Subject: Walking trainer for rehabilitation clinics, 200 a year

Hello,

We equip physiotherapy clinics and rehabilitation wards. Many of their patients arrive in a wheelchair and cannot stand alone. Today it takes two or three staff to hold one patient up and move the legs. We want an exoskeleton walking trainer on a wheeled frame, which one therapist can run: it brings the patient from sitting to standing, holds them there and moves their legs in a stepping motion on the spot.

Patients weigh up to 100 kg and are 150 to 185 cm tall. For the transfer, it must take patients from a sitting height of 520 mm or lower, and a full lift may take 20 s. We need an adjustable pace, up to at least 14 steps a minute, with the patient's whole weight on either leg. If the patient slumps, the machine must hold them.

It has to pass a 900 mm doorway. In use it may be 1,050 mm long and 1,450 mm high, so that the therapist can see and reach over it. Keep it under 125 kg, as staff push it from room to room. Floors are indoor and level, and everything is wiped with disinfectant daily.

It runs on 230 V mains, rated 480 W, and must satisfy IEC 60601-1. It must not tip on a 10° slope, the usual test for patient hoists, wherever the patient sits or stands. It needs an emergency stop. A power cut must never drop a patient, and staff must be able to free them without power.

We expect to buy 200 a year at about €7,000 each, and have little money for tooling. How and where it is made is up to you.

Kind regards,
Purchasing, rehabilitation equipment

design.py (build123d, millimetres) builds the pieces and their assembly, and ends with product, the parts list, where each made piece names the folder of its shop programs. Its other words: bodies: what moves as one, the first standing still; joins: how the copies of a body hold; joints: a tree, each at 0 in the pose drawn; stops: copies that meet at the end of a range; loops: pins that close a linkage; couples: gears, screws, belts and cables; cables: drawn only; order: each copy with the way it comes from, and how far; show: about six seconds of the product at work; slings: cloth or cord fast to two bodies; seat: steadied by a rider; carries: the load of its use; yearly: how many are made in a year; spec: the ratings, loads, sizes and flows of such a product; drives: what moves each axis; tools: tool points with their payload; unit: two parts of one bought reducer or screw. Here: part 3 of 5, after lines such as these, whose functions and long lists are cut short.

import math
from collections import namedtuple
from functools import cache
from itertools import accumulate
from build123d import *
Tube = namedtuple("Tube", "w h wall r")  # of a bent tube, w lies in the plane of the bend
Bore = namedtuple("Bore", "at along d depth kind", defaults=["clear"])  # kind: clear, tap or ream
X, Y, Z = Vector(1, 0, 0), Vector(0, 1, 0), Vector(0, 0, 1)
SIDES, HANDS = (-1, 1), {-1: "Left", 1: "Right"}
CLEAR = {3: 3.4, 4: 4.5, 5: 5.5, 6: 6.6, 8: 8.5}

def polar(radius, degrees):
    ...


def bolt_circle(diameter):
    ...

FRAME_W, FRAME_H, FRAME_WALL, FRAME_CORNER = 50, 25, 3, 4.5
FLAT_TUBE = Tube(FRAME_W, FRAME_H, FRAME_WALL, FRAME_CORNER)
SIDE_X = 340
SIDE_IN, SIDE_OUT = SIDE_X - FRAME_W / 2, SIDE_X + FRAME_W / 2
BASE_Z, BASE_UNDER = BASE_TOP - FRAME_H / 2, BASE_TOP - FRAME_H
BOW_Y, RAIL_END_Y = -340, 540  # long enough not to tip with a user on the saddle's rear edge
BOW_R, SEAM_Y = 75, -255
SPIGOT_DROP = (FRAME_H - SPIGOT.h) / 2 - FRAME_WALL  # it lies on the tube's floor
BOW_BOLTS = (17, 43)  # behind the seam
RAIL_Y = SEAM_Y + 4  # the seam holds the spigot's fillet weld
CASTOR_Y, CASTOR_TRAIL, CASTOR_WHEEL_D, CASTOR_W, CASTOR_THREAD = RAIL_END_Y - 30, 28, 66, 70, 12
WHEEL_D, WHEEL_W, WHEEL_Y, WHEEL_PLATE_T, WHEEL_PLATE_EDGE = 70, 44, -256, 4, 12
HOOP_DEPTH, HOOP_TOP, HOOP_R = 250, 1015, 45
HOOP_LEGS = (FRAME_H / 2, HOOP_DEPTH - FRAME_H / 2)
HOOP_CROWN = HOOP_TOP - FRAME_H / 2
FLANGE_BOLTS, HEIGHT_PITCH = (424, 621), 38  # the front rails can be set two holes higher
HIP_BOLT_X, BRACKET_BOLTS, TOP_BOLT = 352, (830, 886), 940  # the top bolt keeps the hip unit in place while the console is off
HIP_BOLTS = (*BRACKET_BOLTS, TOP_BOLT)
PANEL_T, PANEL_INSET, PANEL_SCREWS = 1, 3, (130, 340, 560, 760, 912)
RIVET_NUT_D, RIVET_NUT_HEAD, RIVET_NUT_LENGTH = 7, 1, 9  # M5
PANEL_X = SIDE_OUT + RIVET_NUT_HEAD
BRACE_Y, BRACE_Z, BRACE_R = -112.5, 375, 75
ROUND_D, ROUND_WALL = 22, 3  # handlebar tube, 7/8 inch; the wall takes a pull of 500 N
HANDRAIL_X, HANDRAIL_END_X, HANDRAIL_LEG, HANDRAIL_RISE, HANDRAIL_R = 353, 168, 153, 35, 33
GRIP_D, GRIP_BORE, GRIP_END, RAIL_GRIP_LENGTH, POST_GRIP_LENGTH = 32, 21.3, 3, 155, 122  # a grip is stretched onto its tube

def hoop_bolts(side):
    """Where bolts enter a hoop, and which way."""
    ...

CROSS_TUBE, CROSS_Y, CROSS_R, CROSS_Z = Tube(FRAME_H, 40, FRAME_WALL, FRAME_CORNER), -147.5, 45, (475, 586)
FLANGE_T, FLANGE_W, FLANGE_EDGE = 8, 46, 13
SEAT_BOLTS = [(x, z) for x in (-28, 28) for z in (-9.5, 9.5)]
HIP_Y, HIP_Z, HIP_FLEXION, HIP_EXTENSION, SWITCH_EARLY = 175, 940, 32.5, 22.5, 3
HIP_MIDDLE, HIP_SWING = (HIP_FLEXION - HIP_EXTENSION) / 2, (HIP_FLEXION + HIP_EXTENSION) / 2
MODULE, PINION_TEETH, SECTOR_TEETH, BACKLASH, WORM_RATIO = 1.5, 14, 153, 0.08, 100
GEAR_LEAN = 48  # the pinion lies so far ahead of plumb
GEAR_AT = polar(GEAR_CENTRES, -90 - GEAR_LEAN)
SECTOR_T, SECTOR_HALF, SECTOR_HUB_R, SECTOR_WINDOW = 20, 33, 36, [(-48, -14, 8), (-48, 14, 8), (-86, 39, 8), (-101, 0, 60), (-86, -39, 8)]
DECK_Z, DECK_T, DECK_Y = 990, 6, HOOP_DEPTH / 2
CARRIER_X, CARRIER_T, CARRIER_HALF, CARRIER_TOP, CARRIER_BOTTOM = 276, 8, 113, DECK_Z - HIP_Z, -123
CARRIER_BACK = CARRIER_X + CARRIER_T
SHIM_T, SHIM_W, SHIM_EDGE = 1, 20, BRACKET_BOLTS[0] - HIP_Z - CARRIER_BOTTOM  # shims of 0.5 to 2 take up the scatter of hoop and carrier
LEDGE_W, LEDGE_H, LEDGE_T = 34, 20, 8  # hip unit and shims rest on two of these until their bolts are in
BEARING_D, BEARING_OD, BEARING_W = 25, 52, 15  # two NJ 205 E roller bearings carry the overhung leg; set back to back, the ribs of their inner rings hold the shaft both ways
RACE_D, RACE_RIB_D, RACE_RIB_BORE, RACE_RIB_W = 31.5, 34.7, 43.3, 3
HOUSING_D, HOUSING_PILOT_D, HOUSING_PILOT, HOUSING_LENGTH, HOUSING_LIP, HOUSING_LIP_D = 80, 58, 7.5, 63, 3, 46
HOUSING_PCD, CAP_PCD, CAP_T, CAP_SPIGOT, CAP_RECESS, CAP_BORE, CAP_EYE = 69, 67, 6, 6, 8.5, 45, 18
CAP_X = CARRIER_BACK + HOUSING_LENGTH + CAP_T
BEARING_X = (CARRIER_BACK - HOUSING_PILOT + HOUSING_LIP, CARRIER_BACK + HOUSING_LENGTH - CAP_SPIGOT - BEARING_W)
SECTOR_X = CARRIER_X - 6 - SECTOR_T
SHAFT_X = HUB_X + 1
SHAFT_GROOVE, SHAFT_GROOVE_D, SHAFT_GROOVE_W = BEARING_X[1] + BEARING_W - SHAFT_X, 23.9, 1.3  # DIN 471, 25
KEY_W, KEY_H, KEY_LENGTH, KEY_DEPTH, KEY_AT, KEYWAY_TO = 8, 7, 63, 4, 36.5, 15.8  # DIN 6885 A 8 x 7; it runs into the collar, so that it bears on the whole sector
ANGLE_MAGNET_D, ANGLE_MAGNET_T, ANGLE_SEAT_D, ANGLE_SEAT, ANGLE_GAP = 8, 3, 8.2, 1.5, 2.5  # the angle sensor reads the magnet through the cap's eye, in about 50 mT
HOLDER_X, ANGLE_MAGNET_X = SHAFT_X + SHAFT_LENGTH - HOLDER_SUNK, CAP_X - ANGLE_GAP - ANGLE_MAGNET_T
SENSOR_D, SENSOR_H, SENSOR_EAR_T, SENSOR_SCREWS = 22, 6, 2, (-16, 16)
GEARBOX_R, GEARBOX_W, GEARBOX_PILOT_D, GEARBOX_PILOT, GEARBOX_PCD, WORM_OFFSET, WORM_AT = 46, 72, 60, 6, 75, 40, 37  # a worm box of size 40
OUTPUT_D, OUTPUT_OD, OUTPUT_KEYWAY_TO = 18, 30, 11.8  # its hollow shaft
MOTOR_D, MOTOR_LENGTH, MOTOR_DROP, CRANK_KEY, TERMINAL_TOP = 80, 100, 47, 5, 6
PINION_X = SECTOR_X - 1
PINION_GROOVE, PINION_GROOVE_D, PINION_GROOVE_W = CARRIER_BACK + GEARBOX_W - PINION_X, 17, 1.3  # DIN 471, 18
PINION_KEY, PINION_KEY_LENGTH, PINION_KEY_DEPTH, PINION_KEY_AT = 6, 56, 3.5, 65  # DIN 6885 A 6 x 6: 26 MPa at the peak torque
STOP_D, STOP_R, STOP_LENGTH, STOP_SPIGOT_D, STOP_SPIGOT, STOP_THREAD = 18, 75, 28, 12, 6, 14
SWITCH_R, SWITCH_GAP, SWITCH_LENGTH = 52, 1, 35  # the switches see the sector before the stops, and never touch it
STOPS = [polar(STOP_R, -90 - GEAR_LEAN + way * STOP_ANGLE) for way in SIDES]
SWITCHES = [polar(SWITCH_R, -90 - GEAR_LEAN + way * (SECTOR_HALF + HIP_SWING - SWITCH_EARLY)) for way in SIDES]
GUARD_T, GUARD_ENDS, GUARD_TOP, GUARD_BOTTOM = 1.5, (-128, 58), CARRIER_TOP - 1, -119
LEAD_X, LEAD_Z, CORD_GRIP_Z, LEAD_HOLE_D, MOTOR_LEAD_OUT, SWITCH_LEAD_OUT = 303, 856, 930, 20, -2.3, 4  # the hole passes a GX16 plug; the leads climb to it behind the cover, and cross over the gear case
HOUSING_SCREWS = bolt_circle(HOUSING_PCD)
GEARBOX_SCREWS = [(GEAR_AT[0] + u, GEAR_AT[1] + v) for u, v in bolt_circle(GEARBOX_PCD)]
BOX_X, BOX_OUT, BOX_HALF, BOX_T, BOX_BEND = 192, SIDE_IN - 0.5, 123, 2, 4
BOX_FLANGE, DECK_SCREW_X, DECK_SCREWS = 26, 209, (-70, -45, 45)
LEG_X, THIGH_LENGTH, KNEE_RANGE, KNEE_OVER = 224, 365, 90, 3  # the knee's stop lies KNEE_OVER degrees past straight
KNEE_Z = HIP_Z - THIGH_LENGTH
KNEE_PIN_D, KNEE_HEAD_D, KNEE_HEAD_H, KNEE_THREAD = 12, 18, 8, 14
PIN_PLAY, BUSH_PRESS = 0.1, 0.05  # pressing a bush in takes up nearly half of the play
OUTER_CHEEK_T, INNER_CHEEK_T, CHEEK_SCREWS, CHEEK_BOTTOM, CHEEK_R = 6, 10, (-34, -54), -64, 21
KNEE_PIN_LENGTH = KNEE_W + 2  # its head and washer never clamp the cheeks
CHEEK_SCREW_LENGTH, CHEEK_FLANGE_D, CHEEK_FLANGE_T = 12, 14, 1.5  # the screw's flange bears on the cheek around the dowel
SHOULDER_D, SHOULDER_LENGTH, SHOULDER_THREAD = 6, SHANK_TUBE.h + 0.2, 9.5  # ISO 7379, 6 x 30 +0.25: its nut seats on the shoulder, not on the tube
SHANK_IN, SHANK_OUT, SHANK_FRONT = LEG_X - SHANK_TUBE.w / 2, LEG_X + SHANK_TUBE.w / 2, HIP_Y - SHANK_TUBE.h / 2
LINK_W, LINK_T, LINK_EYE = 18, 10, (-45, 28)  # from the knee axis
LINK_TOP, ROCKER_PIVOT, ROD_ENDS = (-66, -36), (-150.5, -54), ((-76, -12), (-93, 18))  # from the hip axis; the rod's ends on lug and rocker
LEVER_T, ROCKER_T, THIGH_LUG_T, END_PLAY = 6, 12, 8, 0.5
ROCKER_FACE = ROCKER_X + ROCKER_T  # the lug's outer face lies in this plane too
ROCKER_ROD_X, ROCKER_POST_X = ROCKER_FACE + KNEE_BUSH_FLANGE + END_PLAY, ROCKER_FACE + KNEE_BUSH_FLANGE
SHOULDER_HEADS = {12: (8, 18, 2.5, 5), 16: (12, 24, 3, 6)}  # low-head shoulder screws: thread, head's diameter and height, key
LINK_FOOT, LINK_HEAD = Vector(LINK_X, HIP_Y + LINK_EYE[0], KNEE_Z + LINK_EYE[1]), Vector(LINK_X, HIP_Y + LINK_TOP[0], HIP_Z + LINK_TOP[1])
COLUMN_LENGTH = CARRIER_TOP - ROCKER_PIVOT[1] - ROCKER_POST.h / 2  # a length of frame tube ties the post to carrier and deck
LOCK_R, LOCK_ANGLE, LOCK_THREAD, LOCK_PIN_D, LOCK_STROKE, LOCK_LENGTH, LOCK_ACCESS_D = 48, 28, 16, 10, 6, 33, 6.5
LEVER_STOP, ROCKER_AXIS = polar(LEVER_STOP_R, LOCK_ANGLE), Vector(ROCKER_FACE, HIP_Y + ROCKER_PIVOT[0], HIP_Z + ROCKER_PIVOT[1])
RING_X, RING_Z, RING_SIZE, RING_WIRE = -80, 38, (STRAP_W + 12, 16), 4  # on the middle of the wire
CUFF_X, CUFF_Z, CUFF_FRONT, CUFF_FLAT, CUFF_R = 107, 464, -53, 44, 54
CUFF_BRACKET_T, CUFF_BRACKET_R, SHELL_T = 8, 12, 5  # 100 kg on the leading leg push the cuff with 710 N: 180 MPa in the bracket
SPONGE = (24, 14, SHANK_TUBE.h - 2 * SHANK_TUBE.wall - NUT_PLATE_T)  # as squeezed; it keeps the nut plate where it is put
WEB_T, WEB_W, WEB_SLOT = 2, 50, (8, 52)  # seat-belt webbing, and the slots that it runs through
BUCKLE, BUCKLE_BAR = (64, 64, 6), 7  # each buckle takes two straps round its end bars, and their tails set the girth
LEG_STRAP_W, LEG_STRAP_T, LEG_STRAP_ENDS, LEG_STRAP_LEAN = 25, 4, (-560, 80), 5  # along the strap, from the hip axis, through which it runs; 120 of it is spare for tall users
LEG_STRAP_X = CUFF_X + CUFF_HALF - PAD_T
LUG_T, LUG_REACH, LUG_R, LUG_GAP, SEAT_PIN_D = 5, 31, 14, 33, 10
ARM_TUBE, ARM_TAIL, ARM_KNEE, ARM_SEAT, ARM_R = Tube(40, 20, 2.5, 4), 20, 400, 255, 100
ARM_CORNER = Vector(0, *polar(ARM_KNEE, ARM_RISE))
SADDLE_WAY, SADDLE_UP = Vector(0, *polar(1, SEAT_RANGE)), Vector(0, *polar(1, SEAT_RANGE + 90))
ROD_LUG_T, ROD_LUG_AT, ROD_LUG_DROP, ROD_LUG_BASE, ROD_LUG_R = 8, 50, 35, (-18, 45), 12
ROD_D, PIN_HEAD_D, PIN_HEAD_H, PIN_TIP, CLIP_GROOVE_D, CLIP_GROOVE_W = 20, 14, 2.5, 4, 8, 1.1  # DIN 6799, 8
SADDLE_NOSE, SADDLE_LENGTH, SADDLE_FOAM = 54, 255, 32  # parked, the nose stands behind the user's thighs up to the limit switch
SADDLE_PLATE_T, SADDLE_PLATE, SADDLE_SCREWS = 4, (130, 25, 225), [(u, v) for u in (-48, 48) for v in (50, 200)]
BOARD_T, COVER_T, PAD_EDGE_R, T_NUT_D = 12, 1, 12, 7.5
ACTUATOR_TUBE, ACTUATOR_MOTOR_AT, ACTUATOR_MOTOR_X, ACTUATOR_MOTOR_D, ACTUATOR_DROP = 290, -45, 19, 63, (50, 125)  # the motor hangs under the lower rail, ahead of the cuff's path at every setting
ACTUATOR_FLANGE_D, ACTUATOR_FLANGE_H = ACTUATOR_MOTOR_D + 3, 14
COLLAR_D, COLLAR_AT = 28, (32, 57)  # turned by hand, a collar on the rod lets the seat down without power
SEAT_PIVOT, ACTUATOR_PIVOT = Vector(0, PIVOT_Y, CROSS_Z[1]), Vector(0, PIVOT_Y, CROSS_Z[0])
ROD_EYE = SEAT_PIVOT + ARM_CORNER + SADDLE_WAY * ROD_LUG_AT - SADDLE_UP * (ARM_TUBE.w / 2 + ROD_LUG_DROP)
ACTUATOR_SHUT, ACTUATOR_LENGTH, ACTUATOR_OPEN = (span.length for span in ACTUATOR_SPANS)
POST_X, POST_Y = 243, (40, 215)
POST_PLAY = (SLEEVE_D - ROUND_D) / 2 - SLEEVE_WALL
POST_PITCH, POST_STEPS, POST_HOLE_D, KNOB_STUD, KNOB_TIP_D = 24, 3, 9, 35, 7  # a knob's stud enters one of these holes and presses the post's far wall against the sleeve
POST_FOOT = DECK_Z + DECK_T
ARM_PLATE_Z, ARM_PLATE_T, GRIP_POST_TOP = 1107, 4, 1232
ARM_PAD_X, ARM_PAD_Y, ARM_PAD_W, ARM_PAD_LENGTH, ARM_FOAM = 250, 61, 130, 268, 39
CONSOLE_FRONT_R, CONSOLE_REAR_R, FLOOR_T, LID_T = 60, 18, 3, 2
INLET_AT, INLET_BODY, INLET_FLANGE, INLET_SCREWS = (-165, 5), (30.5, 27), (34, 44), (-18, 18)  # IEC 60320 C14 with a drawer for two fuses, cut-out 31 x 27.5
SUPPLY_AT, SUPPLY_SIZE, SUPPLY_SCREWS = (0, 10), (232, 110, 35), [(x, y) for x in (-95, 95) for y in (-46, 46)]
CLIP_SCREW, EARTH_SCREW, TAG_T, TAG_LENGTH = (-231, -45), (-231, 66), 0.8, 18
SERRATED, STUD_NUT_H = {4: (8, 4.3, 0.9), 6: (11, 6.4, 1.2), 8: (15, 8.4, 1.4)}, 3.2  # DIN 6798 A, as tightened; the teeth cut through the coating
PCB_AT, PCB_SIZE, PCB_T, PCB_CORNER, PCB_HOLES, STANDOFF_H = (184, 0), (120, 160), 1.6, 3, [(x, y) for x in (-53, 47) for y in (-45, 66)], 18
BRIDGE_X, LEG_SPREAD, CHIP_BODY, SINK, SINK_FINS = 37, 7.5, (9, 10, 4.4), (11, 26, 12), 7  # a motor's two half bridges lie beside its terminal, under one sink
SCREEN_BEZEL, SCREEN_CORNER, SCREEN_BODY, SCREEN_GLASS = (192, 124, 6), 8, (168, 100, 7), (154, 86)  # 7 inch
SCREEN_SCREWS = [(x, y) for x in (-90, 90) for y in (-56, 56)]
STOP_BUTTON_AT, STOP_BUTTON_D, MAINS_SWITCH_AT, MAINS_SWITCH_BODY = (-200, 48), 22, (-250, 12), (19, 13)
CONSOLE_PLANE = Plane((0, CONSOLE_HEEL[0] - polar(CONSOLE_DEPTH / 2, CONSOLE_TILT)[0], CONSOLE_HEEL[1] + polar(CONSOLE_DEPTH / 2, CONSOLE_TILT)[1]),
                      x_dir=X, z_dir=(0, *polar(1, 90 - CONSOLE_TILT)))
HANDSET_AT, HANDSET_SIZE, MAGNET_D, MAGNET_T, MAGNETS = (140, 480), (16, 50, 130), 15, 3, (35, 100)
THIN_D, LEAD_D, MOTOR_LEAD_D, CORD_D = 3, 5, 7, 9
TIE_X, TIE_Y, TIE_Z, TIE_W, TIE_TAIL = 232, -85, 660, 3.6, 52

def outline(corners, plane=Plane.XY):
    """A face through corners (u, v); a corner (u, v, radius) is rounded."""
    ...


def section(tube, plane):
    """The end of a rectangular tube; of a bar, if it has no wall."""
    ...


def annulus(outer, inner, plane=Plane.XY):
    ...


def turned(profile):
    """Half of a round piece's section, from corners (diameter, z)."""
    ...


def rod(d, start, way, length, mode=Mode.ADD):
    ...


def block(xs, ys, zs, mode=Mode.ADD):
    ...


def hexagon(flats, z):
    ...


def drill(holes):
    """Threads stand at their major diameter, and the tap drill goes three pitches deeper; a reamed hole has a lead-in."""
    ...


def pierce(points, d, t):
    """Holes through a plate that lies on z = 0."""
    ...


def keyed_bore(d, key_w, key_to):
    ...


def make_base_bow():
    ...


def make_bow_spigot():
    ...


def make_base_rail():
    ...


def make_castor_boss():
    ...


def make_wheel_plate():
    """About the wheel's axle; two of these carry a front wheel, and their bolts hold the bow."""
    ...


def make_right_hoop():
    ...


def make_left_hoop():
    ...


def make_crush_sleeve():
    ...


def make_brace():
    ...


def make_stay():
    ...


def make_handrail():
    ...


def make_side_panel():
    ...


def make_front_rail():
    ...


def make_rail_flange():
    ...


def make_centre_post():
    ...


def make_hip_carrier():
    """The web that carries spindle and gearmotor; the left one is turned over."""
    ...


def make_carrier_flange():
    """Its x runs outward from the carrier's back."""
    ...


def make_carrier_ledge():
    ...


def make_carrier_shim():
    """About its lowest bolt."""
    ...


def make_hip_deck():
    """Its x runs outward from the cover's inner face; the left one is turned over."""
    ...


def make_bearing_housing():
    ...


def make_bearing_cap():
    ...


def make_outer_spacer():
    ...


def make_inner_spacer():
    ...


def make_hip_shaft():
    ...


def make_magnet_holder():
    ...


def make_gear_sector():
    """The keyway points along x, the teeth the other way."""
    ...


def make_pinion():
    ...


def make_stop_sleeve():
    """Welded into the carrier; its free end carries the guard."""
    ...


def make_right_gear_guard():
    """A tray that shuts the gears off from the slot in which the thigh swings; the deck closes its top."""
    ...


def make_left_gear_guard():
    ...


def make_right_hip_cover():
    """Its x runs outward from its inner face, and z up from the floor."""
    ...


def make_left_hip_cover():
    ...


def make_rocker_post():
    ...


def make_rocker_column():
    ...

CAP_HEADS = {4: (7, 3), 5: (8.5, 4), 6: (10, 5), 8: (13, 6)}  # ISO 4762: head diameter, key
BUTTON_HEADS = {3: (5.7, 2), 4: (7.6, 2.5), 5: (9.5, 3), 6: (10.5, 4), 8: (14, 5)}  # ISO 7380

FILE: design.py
LOCK_NUTS = {5: (8, 4.7, 6.2), 8: (13, 6.8, 9.2)}  # ISO 7040: flats, hexagon, overall


@cache
def cap_screw(d, length):
    head, key = CAP_HEADS[d]
    with BuildPart() as screw:
        revolve(turned([(0, -length), (d - 1, -length), (d, 0.5 - length), (d, 0), (head, 0), (head, 0.9 * d), (0.9 * head, d), (0, d)]), Axis.Z)
        extrude(hexagon(key, d), -0.55 * d, mode=Mode.SUBTRACT)
    return screw.part


@cache
def button_screw(d, length):
    (head, key), high = BUTTON_HEADS[d], 0.55 * d
    with BuildPart() as screw:
        revolve(turned([(0, -length), (0.85 * d, -length), (d, 0.075 * d - length), (d, 0), (head, 0), (head, 0.15 * high), (0.8 * head, 0.65 * high), (0.45 * head, high), (0, high)]), Axis.Z)
        extrude(hexagon(key, high), -0.6 * high, mode=Mode.SUBTRACT)
    return screw.part


@cache
def lock_nut(d):
    flats, body, overall = LOCK_NUTS[d]
    with BuildPart() as nut:
        extrude(hexagon(flats, 0), body)
        revolve(turned([(0, body), (0.94 * flats, body), (0.8 * flats, overall), (0, overall)]), Axis.Z)
        Hole(d / 2)
    return nut.part


@cache
def plain_nut(d, flats, height):
    with BuildPart() as nut:
        extrude(hexagon(flats, 0), height)
        Hole(d / 2)
    return nut.part


def make_cheek_screw():
    with BuildPart() as screw:
        add(cap_screw(6, CHEEK_SCREW_LENGTH))
        with BuildSketch():
            Circle(CHEEK_FLANGE_D / 2)
        extrude(amount=CHEEK_FLANGE_T)
    return screw.part


def make_shoulder_screw():
    d, neck, tip = SHOULDER_D, -SHOULDER_LENGTH, -SHOULDER_LENGTH - SHOULDER_THREAD
    with BuildPart() as screw:
        revolve(turned([(0, tip), (4, tip), (5, tip + 0.5), (5, neck), (d, neck), (d, 0), (10, 0), (10, 4), (9, 4.5), (0, 4.5)]), Axis.Z)
        extrude(hexagon(3, 4.5), -2.5, mode=Mode.SUBTRACT)
    return screw.part


def link_screw(grip, length=LINK_T, size=KNEE_PIN_D):
    """A shoulder screw with a low head; the shoulder ends at z = 0."""
    (m, head, high, key), d = SHOULDER_HEADS[size], size - PIN_PLAY / 2
    top = grip + high
    with BuildPart() as screw:
        revolve(turned([(0, -length), (m - 1, -length), (m, 0.5 - length), (m, 0), (d, 0), (d, grip), (head, grip), (head, top - 0.5), (head - 1, top), (0, top)]), Axis.Z)
        extrude(hexagon(key, top), -key, mode=Mode.SUBTRACT)
    return screw.part


@cache
def serrated_washer(d):
    outer, inner, height = SERRATED[d]
    with BuildPart() as washer:
        extrude(annulus(outer, inner), height)
        with PolarLocations(outer / 2, 12):
            Box((outer - inner) / 2, 0.4, 2 * height, mode=Mode.SUBTRACT)
    return washer.part


def make_strap_ring():
    with BuildPart() as loop:
        with BuildSketch(mode=Mode.PRIVATE) as middle:
            RectangleRounded(*RING_SIZE, RING_WIRE + 1)
        with BuildSketch(Plane.YZ):
            with Locations((RING_SIZE[1] / 2, 0)):
                Circle(RING_WIRE / 2)
        sweep(path=middle.wire())
    return loop.part


def make_buckle():
    """Both halves, shut; it lies on its straps at z = 0, and they run along x."""
    length, width, t = BUCKLE
    with BuildPart() as buckle:
        with BuildSketch():
            RectangleRounded(length, width, 6)
            with Locations(*((way * ((length - WEB_SLOT[0]) / 2 - BUCKLE_BAR), 0) for way in SIDES)):
                Rectangle(*WEB_SLOT, mode=Mode.SUBTRACT)
        extrude(amount=t)
        extrude(section(Tube(26, width - 16, 0, 5), Plane.XY.offset(t)), 3)
        with Locations(*((0, way * width / 2, t / 2) for way in SIDES)):
            Box(14, 8, t - 2)  # release wing
    return buckle.part


def make_nut_sponge():
    with BuildPart() as sponge:
        Box(*SPONGE, align=(Align.CENTER, Align.CENTER, Align.MIN))
    return sponge.part


def make_dome_nut():
    with BuildPart() as nut:
        extrude(hexagon(13, 0), 6.4)
        revolve(turned([(0, 6.4), (12.3, 6.4), (12.3, 16, 6), (0, 16)]), Axis.Z)
        rod(8, (0, 0, 0), Z, 9.6, Mode.SUBTRACT)
    return nut.part


@cache
def ring(outer, inner, height):
    with BuildPart() as part:
        extrude(annulus(outer, inner), height)
    return part.part


@cache
def circlip(outer, groove, t, mouth):
    with BuildPart() as clip:
        extrude(annulus(outer, groove), t)
        block((0, outer), (-mouth / 2, mouth / 2), (0, t), Mode.SUBTRACT)
    return clip.part


@cache
def parallel_key(w, h, length):
    """Its length lies along z, and its back on x = 0."""
    with BuildPart() as key:
        with BuildSketch(Plane.YZ):
            SlotOverall(length, w, rotation=90)
        extrude(amount=h)
    return key.part


@cache
def round_part(*profile):
    with BuildPart() as part:
        revolve(turned(profile), Axis.Z)
    return part.part


def disc(d, t):
    return round_part((0, 0), (d, 0), (d, t), (0, t))


def dowel_pin(d, length):
    end = d / 10
    return round_part((0, 0), (d - 2 * end, 0), (d, end), (d, length - end), (d - 2 * end, length), (0, length))


def make_bearing_outer_ring():
    """With the rollers and their cage."""
    bore, end, w = RACE_D + 0.1, RACE_RIB_W + 0.1, BEARING_W
    return round_part((bore, end), (RACE_RIB_BORE, end), (RACE_RIB_BORE, 0), (BEARING_OD, 0), (BEARING_OD, w), (RACE_RIB_BORE, w), (RACE_RIB_BORE, w - end), (bore, w - end))


def make_bearing_inner_ring():
    return round_part((BEARING_D, 0), (RACE_RIB_D, 0), (RACE_RIB_D, RACE_RIB_W), (RACE_D, RACE_RIB_W), (RACE_D, BEARING_W), (BEARING_D, BEARING_W))


def make_t_nut():
    return round_part((6, -10), (T_NUT_D, -10), (T_NUT_D, 0), (19, 0), (19, 1.2), (6, 1.2))


def make_rivet_nut():
    """The bulge that it forms behind the wall is left out"""
    return round_part((5, -RIVET_NUT_LENGTH), (RIVET_NUT_D, -RIVET_NUT_LENGTH), (RIVET_NUT_D, 0), (10, 0), (10, RIVET_NUT_HEAD), (5, RIVET_NUT_HEAD))


def make_clinch_nut():
    return round_part((5, -0.9), (6.4, -0.9), (6.4, 0), (8.7, 0), (8.7, 2), (5, 2))


def make_grommet():
    return round_part((13, -3), (LEAD_HOLE_D + 3, -3, 1), (LEAD_HOLE_D + 3, 0), (LEAD_HOLE_D, 0), (LEAD_HOLE_D, BOX_T), (LEAD_HOLE_D + 1.4, BOX_T), (LEAD_HOLE_D - 1, BOX_T + 3), (13, BOX_T + 3))


def make_cord_grip():
    """Squeezed in the carrier's hole, it takes the pull off both leads; its x points outward."""
    d, t, lip = LEAD_HOLE_D, CARRIER_T, 2
    with BuildPart() as bush:
        revolve(turned([(0, -lip), (d + lip, -lip), (d + lip, 0), (d, 0), (d, t), (d + 1.4, t), (d - 1, t + lip), (0, t + lip)]), Axis.Z)
        for x, lead in ((MOTOR_LEAD_OUT, MOTOR_LEAD_D), (SWITCH_LEAD_OUT, THIN_D)):
            rod(lead, (x, 0, -lip), Z, t + 2 * lip, Mode.SUBTRACT)
    return bush.part


def grip(length):
    """Closed at z = 0, open at z = length."""
    return round_part((0, 0), (GRIP_D, 0, 2), (GRIP_D, length, 1), (GRIP_BORE, length), (GRIP_BORE, GRIP_END), (0, GRIP_END))


def tube_plug(tube, depth):
    with BuildPart() as plug:
        extrude(section(tube._replace(wall=0), Plane.XY), 2)
        extrude(section(Tube(tube.w - 2 * tube.wall, tube.h - 2 * tube.wall, 1.2, tube.r - tube.wall), Plane.XY), -depth)
    return plug.part


@cache
def star_knob(stud):
    """Its stud's tip is at z = 0."""
    with BuildPart() as knob:
        revolve(turned([(0, 0), (KNOB_TIP_D, 0), (8, 0.5), (8, stud), (14, stud), (14, stud + 8), (32, stud + 10), (32, stud + 20, 3), (0, stud + 20)]), Axis.Z)
        with PolarLocations(19, 6):
            Cylinder(5.5, 2 * (stud + 21), mode=Mode.SUBTRACT)
    return knob.part


# ---- Bought units
def make_front_wheel():
    half = WHEEL_W / 2
    return round_part((12.2, -half), (WHEEL_D, -half, 16), (WHEEL_D, half, 16), (12.2, half))


def make_wheel_sleeve():
    inner, outer = WHEEL_W / 2 + 0.3, FRAME_W / 2
    return round_part((8.2, -outer), (16, -outer), (16, -inner), (12, -inner), (12, inner), (16, inner), (16, outer), (8.2, outer))


def make_castor_stem():
    with BuildPart() as stem:
        revolve(turned([(0, -30), (10, -30), (10, -5), (CASTOR_THREAD, -5), (CASTOR_THREAD, 15), (0, 15)]), Axis.Z)
        extrude(hexagon(19, 0), -5)
    return stem.part


def make_castor_body():
    axle = (-CASTOR_TRAIL, CASTOR_WHEEL_D / 2 - BASE_UNDER)
    with BuildPart() as body:
        extrude(outline([(14, -5.1, 4), (-45, -5.1, 20), (-62, -40, 14), (-30, -62, 14), (14, -40, 14)], Plane.YZ), 11, both=True)
        extrude(outline([(12, -12), (42, -14, 1), (42, -18, 1), (12, -22)], Plane.YZ), 10, both=True)  # brake pedal
        rod(10.2, (0, 0, 0), -Z, 30.1, Mode.SUBTRACT)
        rod(8.2, (-12, *axle), X, 24, Mode.SUBTRACT)
    return body.part


def make_castor_wheels():
    half = [(8, 11.3), (CASTOR_WHEEL_D, 11.3, 2), (CASTOR_WHEEL_D, CASTOR_W / 2 - 2, 6), (22, CASTOR_W / 2 - 2), (22, CASTOR_W / 2 + 1), (0, CASTOR_W / 2 + 1)]
    return round_part(*[(d, -z, *r) for d, z, *r in half[::-1]], *half)


def make_castor_disc():
    return round_part((22, 0), (54, 0), (50, 2), (22, 2.5))


def make_right_gear_case():
    """About its output axis, z outward from the mounting face."""
    worm = Vector(WORM_OFFSET, 0, WORM_AT)
    with BuildPart() as case:
        rod(2 * GEARBOX_R, (0, 0, 0), Z, GEARBOX_W)
        chamfer(case.edges().group_by(Axis.Z)[-1], 4)
        rod(GEARBOX_PILOT_D - 0.05, (0, 0, 0), -Z, GEARBOX_PILOT - 0.5)
        chamfer(case.edges().group_by(Axis.Z)[0], 1)
        rod(44, worm - Y * MOTOR_DROP, Y, MOTOR_DROP + 40)
        rod(MOTOR_D, worm - Y * MOTOR_DROP, Y, 6)
        block((WORM_OFFSET, WORM_OFFSET + 28), (-22, TERMINAL_TOP), (4, 36))  # terminal box
        rod(2 * WORM_OFFSET - 6, (0, 0, WORM_AT - 13), Z, 26, Mode.SUBTRACT)
        rod(OUTPUT_OD + 0.1, (0, 0, -GEARBOX_PILOT), Z, GEARBOX_W + GEARBOX_PILOT, Mode.SUBTRACT)
        rod(19, worm - Y * 28, Y, 56, Mode.SUBTRACT)
        rod(10.1, worm - Y * MOTOR_DROP, Y, MOTOR_DROP + 36, Mode.SUBTRACT)
        drill([Bore((u, v, 0), Z, 6, 12) for u, v in bolt_circle(GEARBOX_PCD)])
    return case.part


def make_left_gear_case():
    right = make_right_gear_case()
    with BuildPart() as case:
        mirror(right, Plane.YZ)
    return case.part


def make_worm_wheel():
    """On its hollow shaft; z = 0 is the gear case's mounting face."""
    wheel, hub, start = 2 * WORM_OFFSET - 16.4, OUTPUT_OD + 10, -GEARBOX_PILOT
    with BuildPart() as output:
        revolve(turned([(0, start), (OUTPUT_OD, start), (OUTPUT_OD, WORM_AT - 12.9), (hub, WORM_AT - 12.9), (hub, WORM_AT - 9), (wheel, WORM_AT - 9), (wheel, WORM_AT + 9),
                        (hub, WORM_AT + 9), (hub, WORM_AT + 12.9), (OUTPUT_OD, WORM_AT + 12.9), (OUTPUT_OD, GEARBOX_W), (0, GEARBOX_W)]), Axis.Z)
        extrude(keyed_bore(OUTPUT_D, PINION_KEY, OUTPUT_KEYWAY_TO), GEARBOX_W, both=True, mode=Mode.SUBTRACT)
    return output.part


def make_hip_motor():
    """Can, magnets and the end bell with brushes and Hall encoder; it hangs from z = 0."""
    end = -MOTOR_LENGTH
    with BuildPart() as motor:
        revolve(turned([(10.1, 0), (MOTOR_D, 0), (MOTOR_D, end + 27), (MOTOR_D - 1.5, end + 26), (MOTOR_D, end + 25), (MOTOR_D, end, 6), (10.1, end),
                        (10.1, end + 12), (66, end + 12), (66, end + 32), (53, end + 32), (53, -16), (66, -16), (66, -8), (10.1, -8)]), Axis.Z)
        for way in SIDES:
            rod(15, (0, way * 33.5, end + 15), way * Y, 10)  # brush cap
    return motor.part


def make_hip_armature():
    """Armature, commutator and worm on one shaft. Without power, a hexagon key in its lower end winds the leg back."""
    end, worm = -MOTOR_LENGTH, MOTOR_DROP
    with BuildPart() as armature:
        revolve(turned([(0, end + 1), (10, end + 1), (10, end + 12.2), (24, end + 12.2), (24, end + 26), (44, end + 28), (52, end + 33), (52, -17), (44, -11), (16, -8.2), (10, -8.2),
                        (10, worm - 22), (16, worm - 20), (16, worm + 20), (10, worm + 22), (10, worm + 35), (0, worm + 35)]), Axis.Z)
        extrude(hexagon(CRANK_KEY, end), 9, mode=Mode.SUBTRACT)
    return armature.part


def make_angle_sensor():
    with BuildPart() as sensor:
        with BuildSketch():
            SlotCenterToCenter(SENSOR_SCREWS[1] - SENSOR_SCREWS[0], 9)
        extrude(amount=SENSOR_EAR_T)
        rod(SENSOR_D, (0, 0, 0), Z, SENSOR_H)
        pierce([(u, 0) for u in SENSOR_SCREWS], CLEAR[3], SENSOR_EAR_T)
    return sensor.part


def make_limit_switch():
    return round_part((0, 0), (8, 0), (8, SWITCH_LENGTH), (5, SWITCH_LENGTH + 3), (0, SWITCH_LENGTH + 3))


def make_lock_body():
    """Its collar seats on z = 0; the spring lies behind the pin."""
    nose = 0.2 - ROCKER_T
    with BuildPart() as body:
        revolve(turned([(0, nose), (LOCK_THREAD - 2, nose), (LOCK_THREAD, nose + 1), (LOCK_THREAD, nose + LOCK_LENGTH - 1), (LOCK_THREAD - 2, nose + LOCK_LENGTH), (0, nose + LOCK_LENGTH)]), Axis.Z)
        extrude(hexagon(19, 0), 6)
        rod(LOCK_PIN_D + 0.05, (0, 0, nose), Z, LOCK_LENGTH - LOCK_STROKE - 0.2, Mode.SUBTRACT)
    return body.part


def make_lock_pin():
    """Shot, about the body's collar."""
    tip, length = -ROCKER_T - LOCK_STROKE, LOCK_LENGTH - LOCK_STROKE
    return round_part((0, tip), (LOCK_PIN_D - 1, tip), (LOCK_PIN_D, tip + 0.5), (LOCK_PIN_D, tip + length), (0, tip + length))


def make_actuator_case():
    """About its rear eye, y along the rod."""
    motor, (top, bottom) = Vector(ACTUATOR_MOTOR_X, ACTUATOR_MOTOR_AT, 0), ACTUATOR_DROP
    nose, belly = ACTUATOR_MOTOR_AT - 20, -top - ACTUATOR_FLANGE_H
    with BuildPart() as case:
        with BuildSketch(Plane.YZ):
            with Locations((8, 0)):
                SlotCenterToCenter(16, 26)
        extrude(amount=LUG_GAP / 2 - 0.5, both=True)
        extrude(outline([(nose, belly), (40, belly, 10), (92, -24, 10), (92, 24, 10), (20, 24, 10), (20, -30, 6), (nose, 3 - top)], Plane.YZ), 22, both=True)
        rod(ACTUATOR_FLANGE_D, motor - Z * top, -Z, ACTUATOR_FLANGE_H)
        rod(ACTUATOR_MOTOR_D, motor - Z * top, -Z, bottom - top)
        fillet(case.edges().group_by(Axis.Z)[0], 12)
        extrude(section(Tube(34, 34, 0, 10), Plane.XZ.offset(-92)), 92 - ACTUATOR_TUBE)
        rod(ROD_D + 0.2, (0, 70, 0), Y, ACTUATOR_TUBE, Mode.SUBTRACT)
        rod(SEAT_PIN_D, (-LUG_GAP, 0, 0), X, 2 * LUG_GAP, Mode.SUBTRACT)
    return case.part


def make_actuator_rod():
    """About its clevis pin."""
    with BuildPart() as piston:
        rod(ROD_D, (0, 11, 0), -Y, 11 + round(ACTUATOR_SHUT) - 72)
        rod(COLLAR_D, (0, -COLLAR_AT[0], 0), -Y, COLLAR_AT[1] - COLLAR_AT[0])
        block((-ROD_LUG_T / 2 - 0.4, ROD_LUG_T / 2 + 0.4), (-28, 12), (-ROD_D, ROD_D), Mode.SUBTRACT)
        rod(SEAT_PIN_D, (-ROD_D, 0, 0), X, 2 * ROD_D, Mode.SUBTRACT)
    return piston.part


def socket(d):
    """A GX panel socket; the panel's outer face is z = 0."""
    return round_part((0, -9), (d, -9), (d, -3), (d + 5, -3), (d + 5, 0), (d, 0), (d, 10), (0, 10))


def plug(d):
    """Its coupling ring screws onto the socket."""
    return round_part((d, -3.5), (d + 3, -3.5), (d + 3, -12), (d, -13), (d - 1, -28), (d - 3, -30), (d - 3, -36), (0, -36), (0, -9), (d, -9))


def make_handset_plug():
    with BuildPart() as angled:
        revolve(turned([(12, -3.5), (17, -3.5), (16, -30, 3), (0, -30), (0, -9), (12, -9)]), Axis.Z)
        rod(8, (0, 0, -23), X, 20)
    return angled.part


def make_mains_inlet():
    w, h = INLET_BODY
    with BuildPart() as inlet:
        extrude(section(Tube(w, h, 0, 2), Plane.XY), 26)
        extrude(section(Tube(*INLET_FLANGE, 0, 6), Plane.XY), -3)
        extrude(section(Tube(16, 23, 0, 2), Plane.XY.offset(-3)), 17, mode=Mode.SUBTRACT)
        pierce([(0, y) for y in INLET_SCREWS], CLEAR[3], 3)
    return inlet.part


def make_cord_connector():
    with BuildPart() as connector:
        extrude(section(Tube(16, 23, 0, 2), Plane.XY.offset(-3)), 17)
        for z, size in ((-3, (26, 30, 4)), (-32, (26, 26, 6)), (-50, (13, 13, 5))):
            with BuildSketch(Plane.XY.offset(z)):
                RectangleRounded(*size)
        loft(ruled=True)
    return connector.part


def make_mains_plug():
    """The cord enters at z = 0."""
    with BuildPart() as body:
        for z, size in ((0, (11, 11, 5)), (-14, (13, 13, 5)), (-24, (22, 17, 5)), (-36, (24, 18, 5))):
            with BuildSketch(Plane.XY.offset(z)):
                RectangleRounded(*size)
        loft(ruled=True)
        for x, y in ((-6.3, 2), (6.3, 2), (0, -5)):
            block((x - 0.8, x + 0.8), (y - 3, y + 3), (-52, -36))
        rod(CORD_D, (0, 0, 0), -Z, 20, Mode.SUBTRACT)
    return body.part


def make_power_supply():
    w, d, h = SUPPLY_SIZE
    with BuildPart() as supply:
        block((-w / 2, w / 2), (-d / 2, d / 2), (0, h))
        for way in SIDES:
            block((way * w / 2, way * (w / 2 - 14)), (-36, 36), (h - 15, h), Mode.SUBTRACT)  # terminal steps
        drill([Bore((x, y, 0), Z, 4, 7) for x, y in SUPPLY_SCREWS])
    return supply.part


def make_half_bridge():
    """TO-263 with seven legs."""
    length, width, height = CHIP_BODY
    with BuildPart() as chip:
        Box(*CHIP_BODY, align=(Align.CENTER, Align.CENTER, Align.MIN))
        block((0, length / 2 + 1.5), (-width / 2, width / 2), (0, 1.3))
        with Locations((-length / 2, 0)), GridLocations(0, 1.27, 1, 7):
            Box(5, 0.6, 0.5, align=(Align.MAX, Align.CENTER, Align.MIN))
    return chip.part


def make_bridge_sink():
    length, width, height = SINK
    with BuildPart() as sink:
        Box(length, width, 2, align=(Align.CENTER, Align.CENTER, Align.MIN))
        with GridLocations(0, (width - 1) / (SINK_FINS - 1), 1, SINK_FINS):
            Box(length, 1, height, align=(Align.CENTER, Align.CENTER, Align.MIN))
    return sink.part


def make_loom_clip():
    """Holds the left hip's loom, which runs along x."""
    with BuildPart() as clip:
        block((-5, 5), (-12, 5), (0, 2))
        rod(16, (-5, -16, 8), X, 10)
        rod(13, (-5, -16, 8), X, 10, Mode.SUBTRACT)
        pierce([(0, 0)], CLEAR[4], 2)
    return clip.part


def make_earth_tag():
    with BuildPart() as tag:
        extrude(annulus(9, 4.3), TAG_T)
        block((3, 10), (-2, 2), (0, TAG_T))
        rod(4, (10, 0, 2), X, TAG_LENGTH - 10)
        block((9, 12), (-1, 1), (0, 1))
    return tag.part


def make_touchscreen():
    with BuildPart() as screen:
        extrude(section(Tube(*SCREEN_BEZEL[:2], 0, SCREEN_CORNER), Plane.XY), SCREEN_BEZEL[2])
        chamfer(screen.edges().group_by(Axis.Z)[-1], 1.5)
        extrude(section(Tube(*SCREEN_BODY[:2], 0, 2), Plane.XY), -SCREEN_BODY[2])
        extrude(section(Tube(*SCREEN_GLASS, 0, 1), Plane.XY.offset(SCREEN_BEZEL[2])), -1, mode=Mode.SUBTRACT)
        drill([Bore((x, y, 0), Z, 3, 5) for x, y in SCREEN_SCREWS])
    return screen.part


def make_stop_button():
    return round_part((0, -32), (20, -32), (20, -12), (STOP_BUTTON_D, -12), (STOP_BUTTON_D, 0), (29, 0), (29, 7), (20, 9), (20, 17), (38, 17), (38, 29, 8), (0, 29))


def make_rocker_switch():
    w, h = MAINS_SWITCH_BODY
    with BuildPart() as switch:
        block((-w / 2, w / 2), (-h / 2, h / 2), (-12, 0))
        block((-w / 2 - 1, w / 2 + 1), (-h / 2 - 1, h / 2 + 1), (0, 2))
        extrude(outline([(-7, 2), (7, 2), (7, 6), (0, 3.5), (-7, 2.5)], Plane.XZ), 5, both=True)
        for way in SIDES:
            extrude(outline([(way * w / 2, -LID_T), (way * (w / 2 + 0.5), -LID_T), (way * w / 2, -8)], Plane.XZ), 3, both=True)  # snap wing
    return switch.part


def make_handset():
    """Its magnetic back is x = 0, and its lead leaves at z = 0."""
    t, w, h = HANDSET_SIZE
    with BuildPart() as handset:
        extrude(outline([(-w / 2 + 6, 0, 14), (w / 2 - 6, 0, 14), (w / 2, h, 14), (-w / 2, h, 14)], Plane.YZ), t - 1)
        fillet(handset.edges().group_by(Axis.X)[-1], 4)
        for y in (-10, 10):
            for z in (58, 82, 106):
                rod(13, (t - 1, y, z), X, 1)
        for z in MAGNETS:
            rod(MAGNET_D, (0, 0, z), X, MAGNET_T, Mode.SUBTRACT)
    return handset.part


def cable_tie(tube, end, tail):
    """Round a tube and the lead that lies at its -y side. The head sits at the -x corner of that end, and the tail points along tail."""
    u, v = tube.w / 2, tube.h / 2
    inside = [(-u, v, tube.r), (-u, -v - 1, tube.r), (0, -v - LEAD_D - 2, 6), (u, -v - 1, tube.r), (u, v, tube.r)]
    head = Vector(-u - 2.5, end * (v - tube.r - 1), 0)
    with BuildPart() as tie:
        with BuildSketch():
            add(outline(inside))
            offset(amount=1)
            add(outline(inside), mode=Mode.SUBTRACT)
        extrude(amount=TIE_W / 2, both=True)
        with Locations(head):
            Box(4, 5, TIE_W + 1)
        with BuildSketch(Plane(head, x_dir=Z.cross(Vector(tail)), z_dir=tail)):
            Rectangle(1.4, TIE_W)
        extrude(amount=TIE_TAIL)
    return tie.part


def make_lead_plug():
    """The lead enters at z = 0."""
    return round_part((THIN_D, 0), (5, 0), (9, -8), (9, -20), (5.5, -20), (5.5, -28), (0, -28), (0, -14), (THIN_D, -14))


def make_lead_ferrite():
    return round_part((THIN_D, -13), (12, -13, 3), (12, 13, 3), (THIN_D, 13))


# ---- Places
def at(origin, z=Z, x=None):
    return Plane(Vector(origin), x_dir=x, z_dir=z).location


def flipped(vector, side):
    vector = Vector(vector)
    return Vector(side * vector.X, vector.Y, vector.Z)


def pair(points, z=Z, x=None):
    """The places given for the right side, first mirrored to the left."""
    return [at(flipped(p, side), flipped(z, side), x and flipped(x, side)) for side in SIDES for p in points]


def plates(xs, t, y, z):
    """Flat pieces that stand along the machine, from x outward, and face the same way on both sides."""
    return [at((x if side > 0 else -x - t, y, z), X, Y) for side in SIDES for x in xs]


def hip(side, x, u=0, v=0, turn=0, way=1):
    """In the hip unit: z points outward, or inward with way = -1."""
    return at((side * x, HIP_Y + u, HIP_Z + v), side * X, side * Y) * Rot(0, 0, turn) * Rot(90 - 90 * way, 0, 0)


def keyed(side, x):
    return hip(side, x, turn=90 + side * (HIP_MIDDLE - GEAR_LEAN))


def geared(side, x):
    return hip(side, x, *GEAR_AT, turn=90 - side * (GEAR_LEAN + HIP_MIDDLE * SECTOR_TEETH / PINION_TEETH))


def console(x, y, z=0, way=1):
    return CONSOLE_PLANE.location * Pos(x, y, z) * Rot(90 - 90 * way, 0, 0)


def saddle(u, v, w, way=1):
    """From the nose of the saddle board's underside."""
    nose = SEAT_PIVOT + ARM_CORNER + SADDLE_WAY * SADDLE_NOSE + SADDLE_UP * (ARM_TUBE.w / 2 + SADDLE_PLATE_T)
    return at(nose, SADDLE_UP, X) * Pos(u, v, w) * Rot(90 - 90 * way, 0, 0)


def arm_pad(side, u, v, w, way=1):
    return at((side * ARM_PAD_X + u, ARM_PAD_Y + v, ARM_PLATE_Z + ARM_PLATE_T + w), way * Z)


def on_strap(side, along, w, way):
    """On a leg strap, w inward from its outer face; y runs up it, and z points inward or, with way = -1, outward."""
    return Pos(side * (LEG_STRAP_X - w), HIP_Y, HIP_Z) * Rot(LEG_STRAP_LEAN, 0, 0) * at(Z * along, -side * way * X, -side * way * Y)


def copies(places, piece):
    return [place * piece for place in places]


HANDRAIL_WAY = Vector(0, *polar(1, 180 - HANDRAIL_RISE))
HANDRAIL_FOOT = Vector(HANDRAIL_X, HOOP_LEGS[0] + HOOP_R, HOOP_CROWN - HOOP_R) + HANDRAIL_WAY * (HOOP_R + FRAME_H / 2)
HANDRAIL_TOP = HANDRAIL_FOOT + HANDRAIL_WAY * HANDRAIL_LEG
ACTUATOR_WAY = (ROD_EYE - ACTUATOR_PIVOT).normalized()
ACTUATOR_PLANE = Plane(ACTUATOR_PIVOT, x_dir=X, z_dir=X.cross(ACTUATOR_WAY))
PINION_AT = Vector(PINION_X, HIP_Y + GEAR_AT[0], HIP_Z + GEAR_AT[1])
MOTOR_AT = Vector(CARRIER_BACK + WORM_AT, PINION_AT.Y + WORM_OFFSET, PINION_AT.Z - MOTOR_DROP)
HOOP_FACES = ((FRAME_H, 1), (HOOP_DEPTH - FRAME_H, -1))  # the faces between which the hip unit sits, and which way they look
GUARD_X = CARRIER_X - STOP_LENGTH - GUARD_T
LINK_WAY = (LINK_HEAD - LINK_FOOT).normalized()
ROCKER_ROD_FOOT, ROCKER_ROD_HEAD = (Vector(ROCKER_ROD_X, HIP_Y + u, HIP_Z + v) for u, v in ROD_ENDS)
ROCKER_ROD_WAY = (ROCKER_ROD_HEAD - ROCKER_ROD_FOOT).normalized()

BUSH_SEATS = [((SHANK_IN, HIP_Y, KNEE_Z), 1), ((SHANK_OUT, HIP_Y, KNEE_Z), -1), *(((SHANK_IN, pin.Y, pin.Z), 1) for pin in (LINK_FOOT, LINK_HEAD)),
              *(((ROCKER_FACE, pin.Y, pin.Z), 1) for pin in (ROCKER_ROD_FOOT, ROCKER_ROD_HEAD))]  # with the way that their flanges look
BEARINGS = [place for s in SIDES for place in (hip(s, BEARING_X[0]), hip(s, BEARING_X[1] + BEARING_W, way=-1))]
CHEEK_FACES = ((SHANK_IN - INNER_CHEEK_T, -1), (SHANK_OUT + OUTER_CHEEK_T, 1))
KNEE_PIN_X = LEG_X + (OUTER_CHEEK_T - INNER_CHEEK_T - KNEE_PIN_LENGTH) / 2
CASTOR_AXLE = (SIDE_X, CASTOR_Y - CASTOR_TRAIL, CASTOR_WHEEL_D / 2)
WHEEL_AXLE = (SIDE_X, WHEEL_Y, WHEEL_D / 2)
CUFF_AT = (CUFF_X, HIP_Y + CUFF_FRONT, CUFF_Z)
CUFF_FACE = CUFF_AT[1] - SHELL_T - CUFF_BRACKET_T
POSTS = pair([(POST_X, y, POST_FOOT) for y in POST_Y])
SLEEVES = [Pos(0, POST_PLAY, 0) * post for post in POSTS]  # both knobs press their posts forward
KNOB_TIP = -math.sqrt((ROUND_D / 2 - ROUND_WALL) ** 2 - (KNOB_TIP_D / 2) ** 2)
PCB_Z = STANDOFF_H
SLEEVED_TUBES = {**{f"{HANDS[s]} hoop-1": [(point + X * s * SIDE_X, way) for point, way in hoop_bolts(s)] for s in SIDES},
                 **{f"Front rail-{k + 1}": [(Vector(x, CROSS_Y - CROSS_TUBE.w / 2, rail + z), Y) for x, z in SEAT_BOLTS] for k, rail in enumerate(CROSS_Z)}}
SLEEVED = [bolt for bolts in SLEEVED_TUBES.values() for bolt in bolts]

if __name__ == "__main__":
    assembly = Compound(children=[
        Pos(0, BOW_Y, BASE_Z) * make_base_bow(),  # Base bow-1
        *copies(pair([(SIDE_X, SEAM_Y, BASE_Z - SPIGOT_DROP)]), make_bow_spigot()),  # Bow spigot
        *copies(pair([(SIDE_X, RAIL_Y, BASE_Z)]), make_base_rail()),  # Base rail
        *copies(pair([(SIDE_X, RAIL_END_Y, BASE_Z)], Y, X), tube_plug(FLAT_TUBE, 12)),  # Rail plug
        *copies(pair([(SIDE_X, CASTOR_Y, BASE_UNDER)]), make_castor_boss()),  # Castor boss
        *copies(pair([(SIDE_X, CASTOR_Y, BASE_UNDER)]), make_castor_stem()),  # Castor stem
        *copies(pair([(SIDE_X, CASTOR_Y, BASE_UNDER)]), make_castor_body()),  # Castor body
        *copies(pair([CASTOR_AXLE], X), make_castor_wheels()),  # Castor wheels
        *[at(flipped(CASTOR_AXLE, s) + X * way * (CASTOR_W / 2 - 2), way * X) * make_castor_disc() for s in SIDES for way in SIDES],  # Castor disc
        *copies(plates([SIDE_IN - WHEEL_PLATE_T, SIDE_OUT], WHEEL_PLATE_T, *WHEEL_AXLE[1:]), make_wheel_plate()),  # Wheel plate
        *copies(pair([WHEEL_AXLE], X), make_front_wheel()),  # Front wheel
        *copies(pair([WHEEL_AXLE], X), make_wheel_sleeve()),  # Wheel sleeve
        *copies(pair([(SIDE_OUT + WHEEL_PLATE_T, *WHEEL_AXLE[1:])], X), button_screw(8, 70)),  # Axle bolt
        *copies(pair([(SIDE_IN - WHEEL_PLATE_T, *WHEEL_AXLE[1:])], -X), lock_nut(8)),  # Axle nut
        *copies(pair([(SIDE_OUT + WHEEL_PLATE_T, SEAM_Y + y, BASE_Z) for y in BOW_BOLTS], X), button_screw(8, 65)),  # Bow bolt
        *copies(pair([(SIDE_IN - WHEEL_PLATE_T, SEAM_Y + y, BASE_Z) for y in BOW_BOLTS], -X), make_dome_nut()),  # Bow nut
        Pos(-SIDE_X, 0, 0) * make_left_hoop(),  # Left hoop-1
        Pos(SIDE_X, 0, 0) * make_right_hoop(),  # Right hoop-1
        *copies(pair([(SIDE_X, 0, 0)]), make_brace()),  # Brace
        *copies(pair([(SIDE_X, FRAME_H, BRACE_Z)]), make_stay()),  # Stay
        *copies([at((s * SIDE_X, y, HIP_Z + CARRIER_BOTTOM - LEDGE_H / 2), way * Y, X) for s in SIDES for y, way in HOOP_FACES], make_carrier_ledge()),  # Carrier ledge
        *copies([at(flipped(HANDRAIL_FOOT, s), HANDRAIL_WAY.cross(s * X), -s * X) for s in SIDES], make_handrail()),  # Handrail
        *copies(pair([(HANDRAIL_END_X - GRIP_END, HANDRAIL_TOP.Y, HANDRAIL_TOP.Z)], X), grip(RAIL_GRIP_LENGTH)),  # Rail grip
        *copies(pair([(SIDE_OUT, y, z) for y in HOOP_LEGS for z in PANEL_SCREWS], X), make_rivet_nut()),  # Panel nut
        *copies(plates([PANEL_X], PANEL_T, 0, 0), make_side_panel()),  # Side panel
        *copies(pair([(PANEL_X + PANEL_T, y, z) for y in HOOP_LEGS for z in PANEL_SCREWS], X), button_screw(5, 10)),  # Panel screw
        *copies([Pos(0, CROSS_Y, z) for z in CROSS_Z], make_front_rail()),  # Front rail
        *copies([at(point + way * FRAME_WALL, way) for point, way in SLEEVED], make_crush_sleeve()),  # Crush sleeve
        *copies(pair([(SIDE_X, 0, sum(FLANGE_BOLTS) / 2)], -Y, X), make_rail_flange()),  # Rail flange
        Pos(0, CROSS_Y, CROSS_Z[0] + CROSS_TUBE.h / 2) * make_centre_post(),  # Centre post-1
        *copies(pair([(SIDE_X, -FLANGE_T, z) for z in FLANGE_BOLTS], -Y), button_screw(8, 45)),  # Flange bolt
        *copies(pair([(SIDE_X, FRAME_H, z) for z in FLANGE_BOLTS], Y), lock_nut(8)),  # Flange nut

        *copies(plates([CARRIER_X], CARRIER_T, HIP_Y, HIP_Z), make_hip_carrier()),  # Hip carrier
        *copies([at((s * CARRIER_BACK, y + way * SHIM_T + (way + s) * CARRIER_T / 2, HIP_Z), -s * Y, s * X) for s in SIDES for y, way in HOOP_FACES], make_carrier_flange()),  # Carrier flange
        *copies([at((s * BOX_X, DECK_Y, DECK_Z + DECK_T * (s < 0)), s * Z, s * X) for s in SIDES], make_hip_deck()),  # Hip deck
        *copies([hip(s, ROCKER_POST_X, *ROCKER_PIVOT) for s in SIDES], make_rocker_post()),  # Rocker post
        *copies(pair([(CARRIER_X - FRAME_W / 2, ROCKER_AXIS.Y, DECK_Z - COLUMN_LENGTH)]), make_rocker_column()),  # Rocker column
        *copies([at((s * HIP_BOLT_X, y + (way + 1) * SHIM_T / 2, HIP_BOLTS[0]), -Y, X) for s in SIDES for y, way in HOOP_FACES], make_carrier_shim()),  # Carrier shim
        *[at((s * HIP_BOLT_X, y, z), way) * serrated_washer(8) for s in SIDES for y, way, bolts in ((HOOP_DEPTH, Y, HIP_BOLTS), (0, -Y, [TOP_BOLT])) for z in bolts],  # Carrier washer
        *copies(pair([(HIP_BOLT_X, HOOP_DEPTH + SERRATED[8][2], z) for z in HIP_BOLTS], Y), button_screw(8, 35)),  # Carrier bolt
        *copies(pair([(HIP_BOLT_X, -SERRATED[8][2], TOP_BOLT)], -Y), button_screw(8, 35)),  # Top bolt
        *copies([hip(s, CARRIER_BACK) for s in SIDES], make_bearing_housing()),  # Bearing housing
        *copies([hip(s, CARRIER_X, u, v, way=-1) for s in SIDES for u, v in HOUSING_SCREWS], button_screw(6, 20)),  # Housing screw
        *copies(BEARINGS, make_bearing_outer_ring()),  # Bearing outer ring
        *copies(BEARINGS, make_bearing_inner_ring()),  # Bearing inner ring
        *copies([hip(s, BEARING_X[0] + BEARING_W) for s in SIDES], make_outer_spacer()),  # Outer spacer
        *copies([hip(s, BEARING_X[0] + BEARING_W) for s in SIDES], make_inner_spacer()),  # Inner spacer
        *copies([hip(s, CARRIER_BACK + HOUSING_LENGTH) for s in SIDES], make_bearing_cap()),  # Bearing cap
        *copies([hip(s, CAP_X, u, v) for s in SIDES for u, v in bolt_circle(CAP_PCD)], button_screw(5, 16)),  # Cap screw
        *copies([hip(s, CAP_X) for s in SIDES], make_angle_sensor()),  # Angle sensor
        *copies([hip(s, CAP_X + SENSOR_EAR_T, u) for s in SIDES for u in SENSOR_SCREWS], button_screw(3, 6)),  # Sensor screw
        *copies([keyed(s, SHAFT_X) for s in SIDES], make_hip_shaft()),  # Hip shaft
        *copies([keyed(s, HOLDER_X) for s in SIDES], make_magnet_holder()),  # Magnet holder
        *copies([keyed(s, ANGLE_MAGNET_X) for s in SIDES], disc(ANGLE_MAGNET_D, ANGLE_MAGNET_T)),  # Angle magnet
        *copies([keyed(s, SHAFT_X + SHAFT_GROOVE) for s in SIDES], circlip(30, SHAFT_GROOVE_D, 1.2, 3)),  # Shaft circlip
        *copies([keyed(s, SHAFT_X + KEY_AT) * Pos(BEARING_D / 2 - KEY_DEPTH, 0) for s in SIDES], parallel_key(KEY_W, KEY_H, KEY_LENGTH)),  # Hip key
        *copies([keyed(s, SECTOR_X) for s in SIDES], make_gear_sector()),  # Gear sector
        hip(-1, CARRIER_BACK, *GEAR_AT) * make_left_gear_case(),  # Left gear case-1
        hip(1, CARRIER_BACK, *GEAR_AT) * make_right_gear_case(),  # Right gear case-1
        *copies(pair([MOTOR_AT]), make_hip_motor()),  # Hip motor
        *copies(pair([MOTOR_AT]), make_hip_armature()),  # Hip armature
        *copies([geared(s, CARRIER_BACK) for s in SIDES], make_worm_wheel()),  # Worm wheel
        *copies([hip(s, CARRIER_X, u, v, way=-1) for s in SIDES for u, v in GEARBOX_SCREWS], button_screw(6, 16)),  # Gearbox screw
        *copies([geared(s, PINION_X) for s in SIDES], make_pinion()),  # Pinion
        *copies([geared(s, PINION_X + PINION_KEY_AT) * Pos(OUTPUT_D / 2 - PINION_KEY_DEPTH, 0) for s in SIDES], parallel_key(PINION_KEY, PINION_KEY, PINION_KEY_LENGTH)),  # Pinion key
        *copies([geared(s, PINION_X + PINION_GROOVE) for s in SIDES], circlip(22, PINION_GROOVE_D, 1.2, 3)),  # Pinion circlip
        *copies([hip(s, CARRIER_X, u, v, way=-1) for s in SIDES for u, v in STOPS], make_stop_sleeve()),  # Stop sleeve
        hip(-1, GUARD_X) * make_left_gear_guard(),  # Left gear guard-1
        hip(1, GUARD_X) * make_right_gear_guard(),  # Right gear guard-1
        *copies([hip(s, GUARD_X, u, v, way=-1) for s in SIDES for u, v in STOPS], button_screw(6, 12)),  # Stop screw
        *copies([hip(s, SECTOR_X + SECTOR_T + SWITCH_GAP, u, v) for s in SIDES for u, v in SWITCHES], make_limit_switch()),  # Limit switch
        *copies([hip(s, x, u, v, way=way) for s in SIDES for x, way in ((CARRIER_BACK, 1), (CARRIER_X, -1)) for u, v in SWITCHES], plain_nut(8, 13, 4)),  # Switch nut
        Pos(-BOX_X, DECK_Y, 0) * make_left_hip_cover(),  # Left hip cover-1
        Pos(BOX_X, DECK_Y, 0) * make_right_hip_cover(),  # Right hip cover-1
        *copies(pair([(DECK_SCREW_X, DECK_Y + y, DECK_Z - BOX_T) for y in DECK_SCREWS], -Z), make_clinch_nut()),  # Cover nut
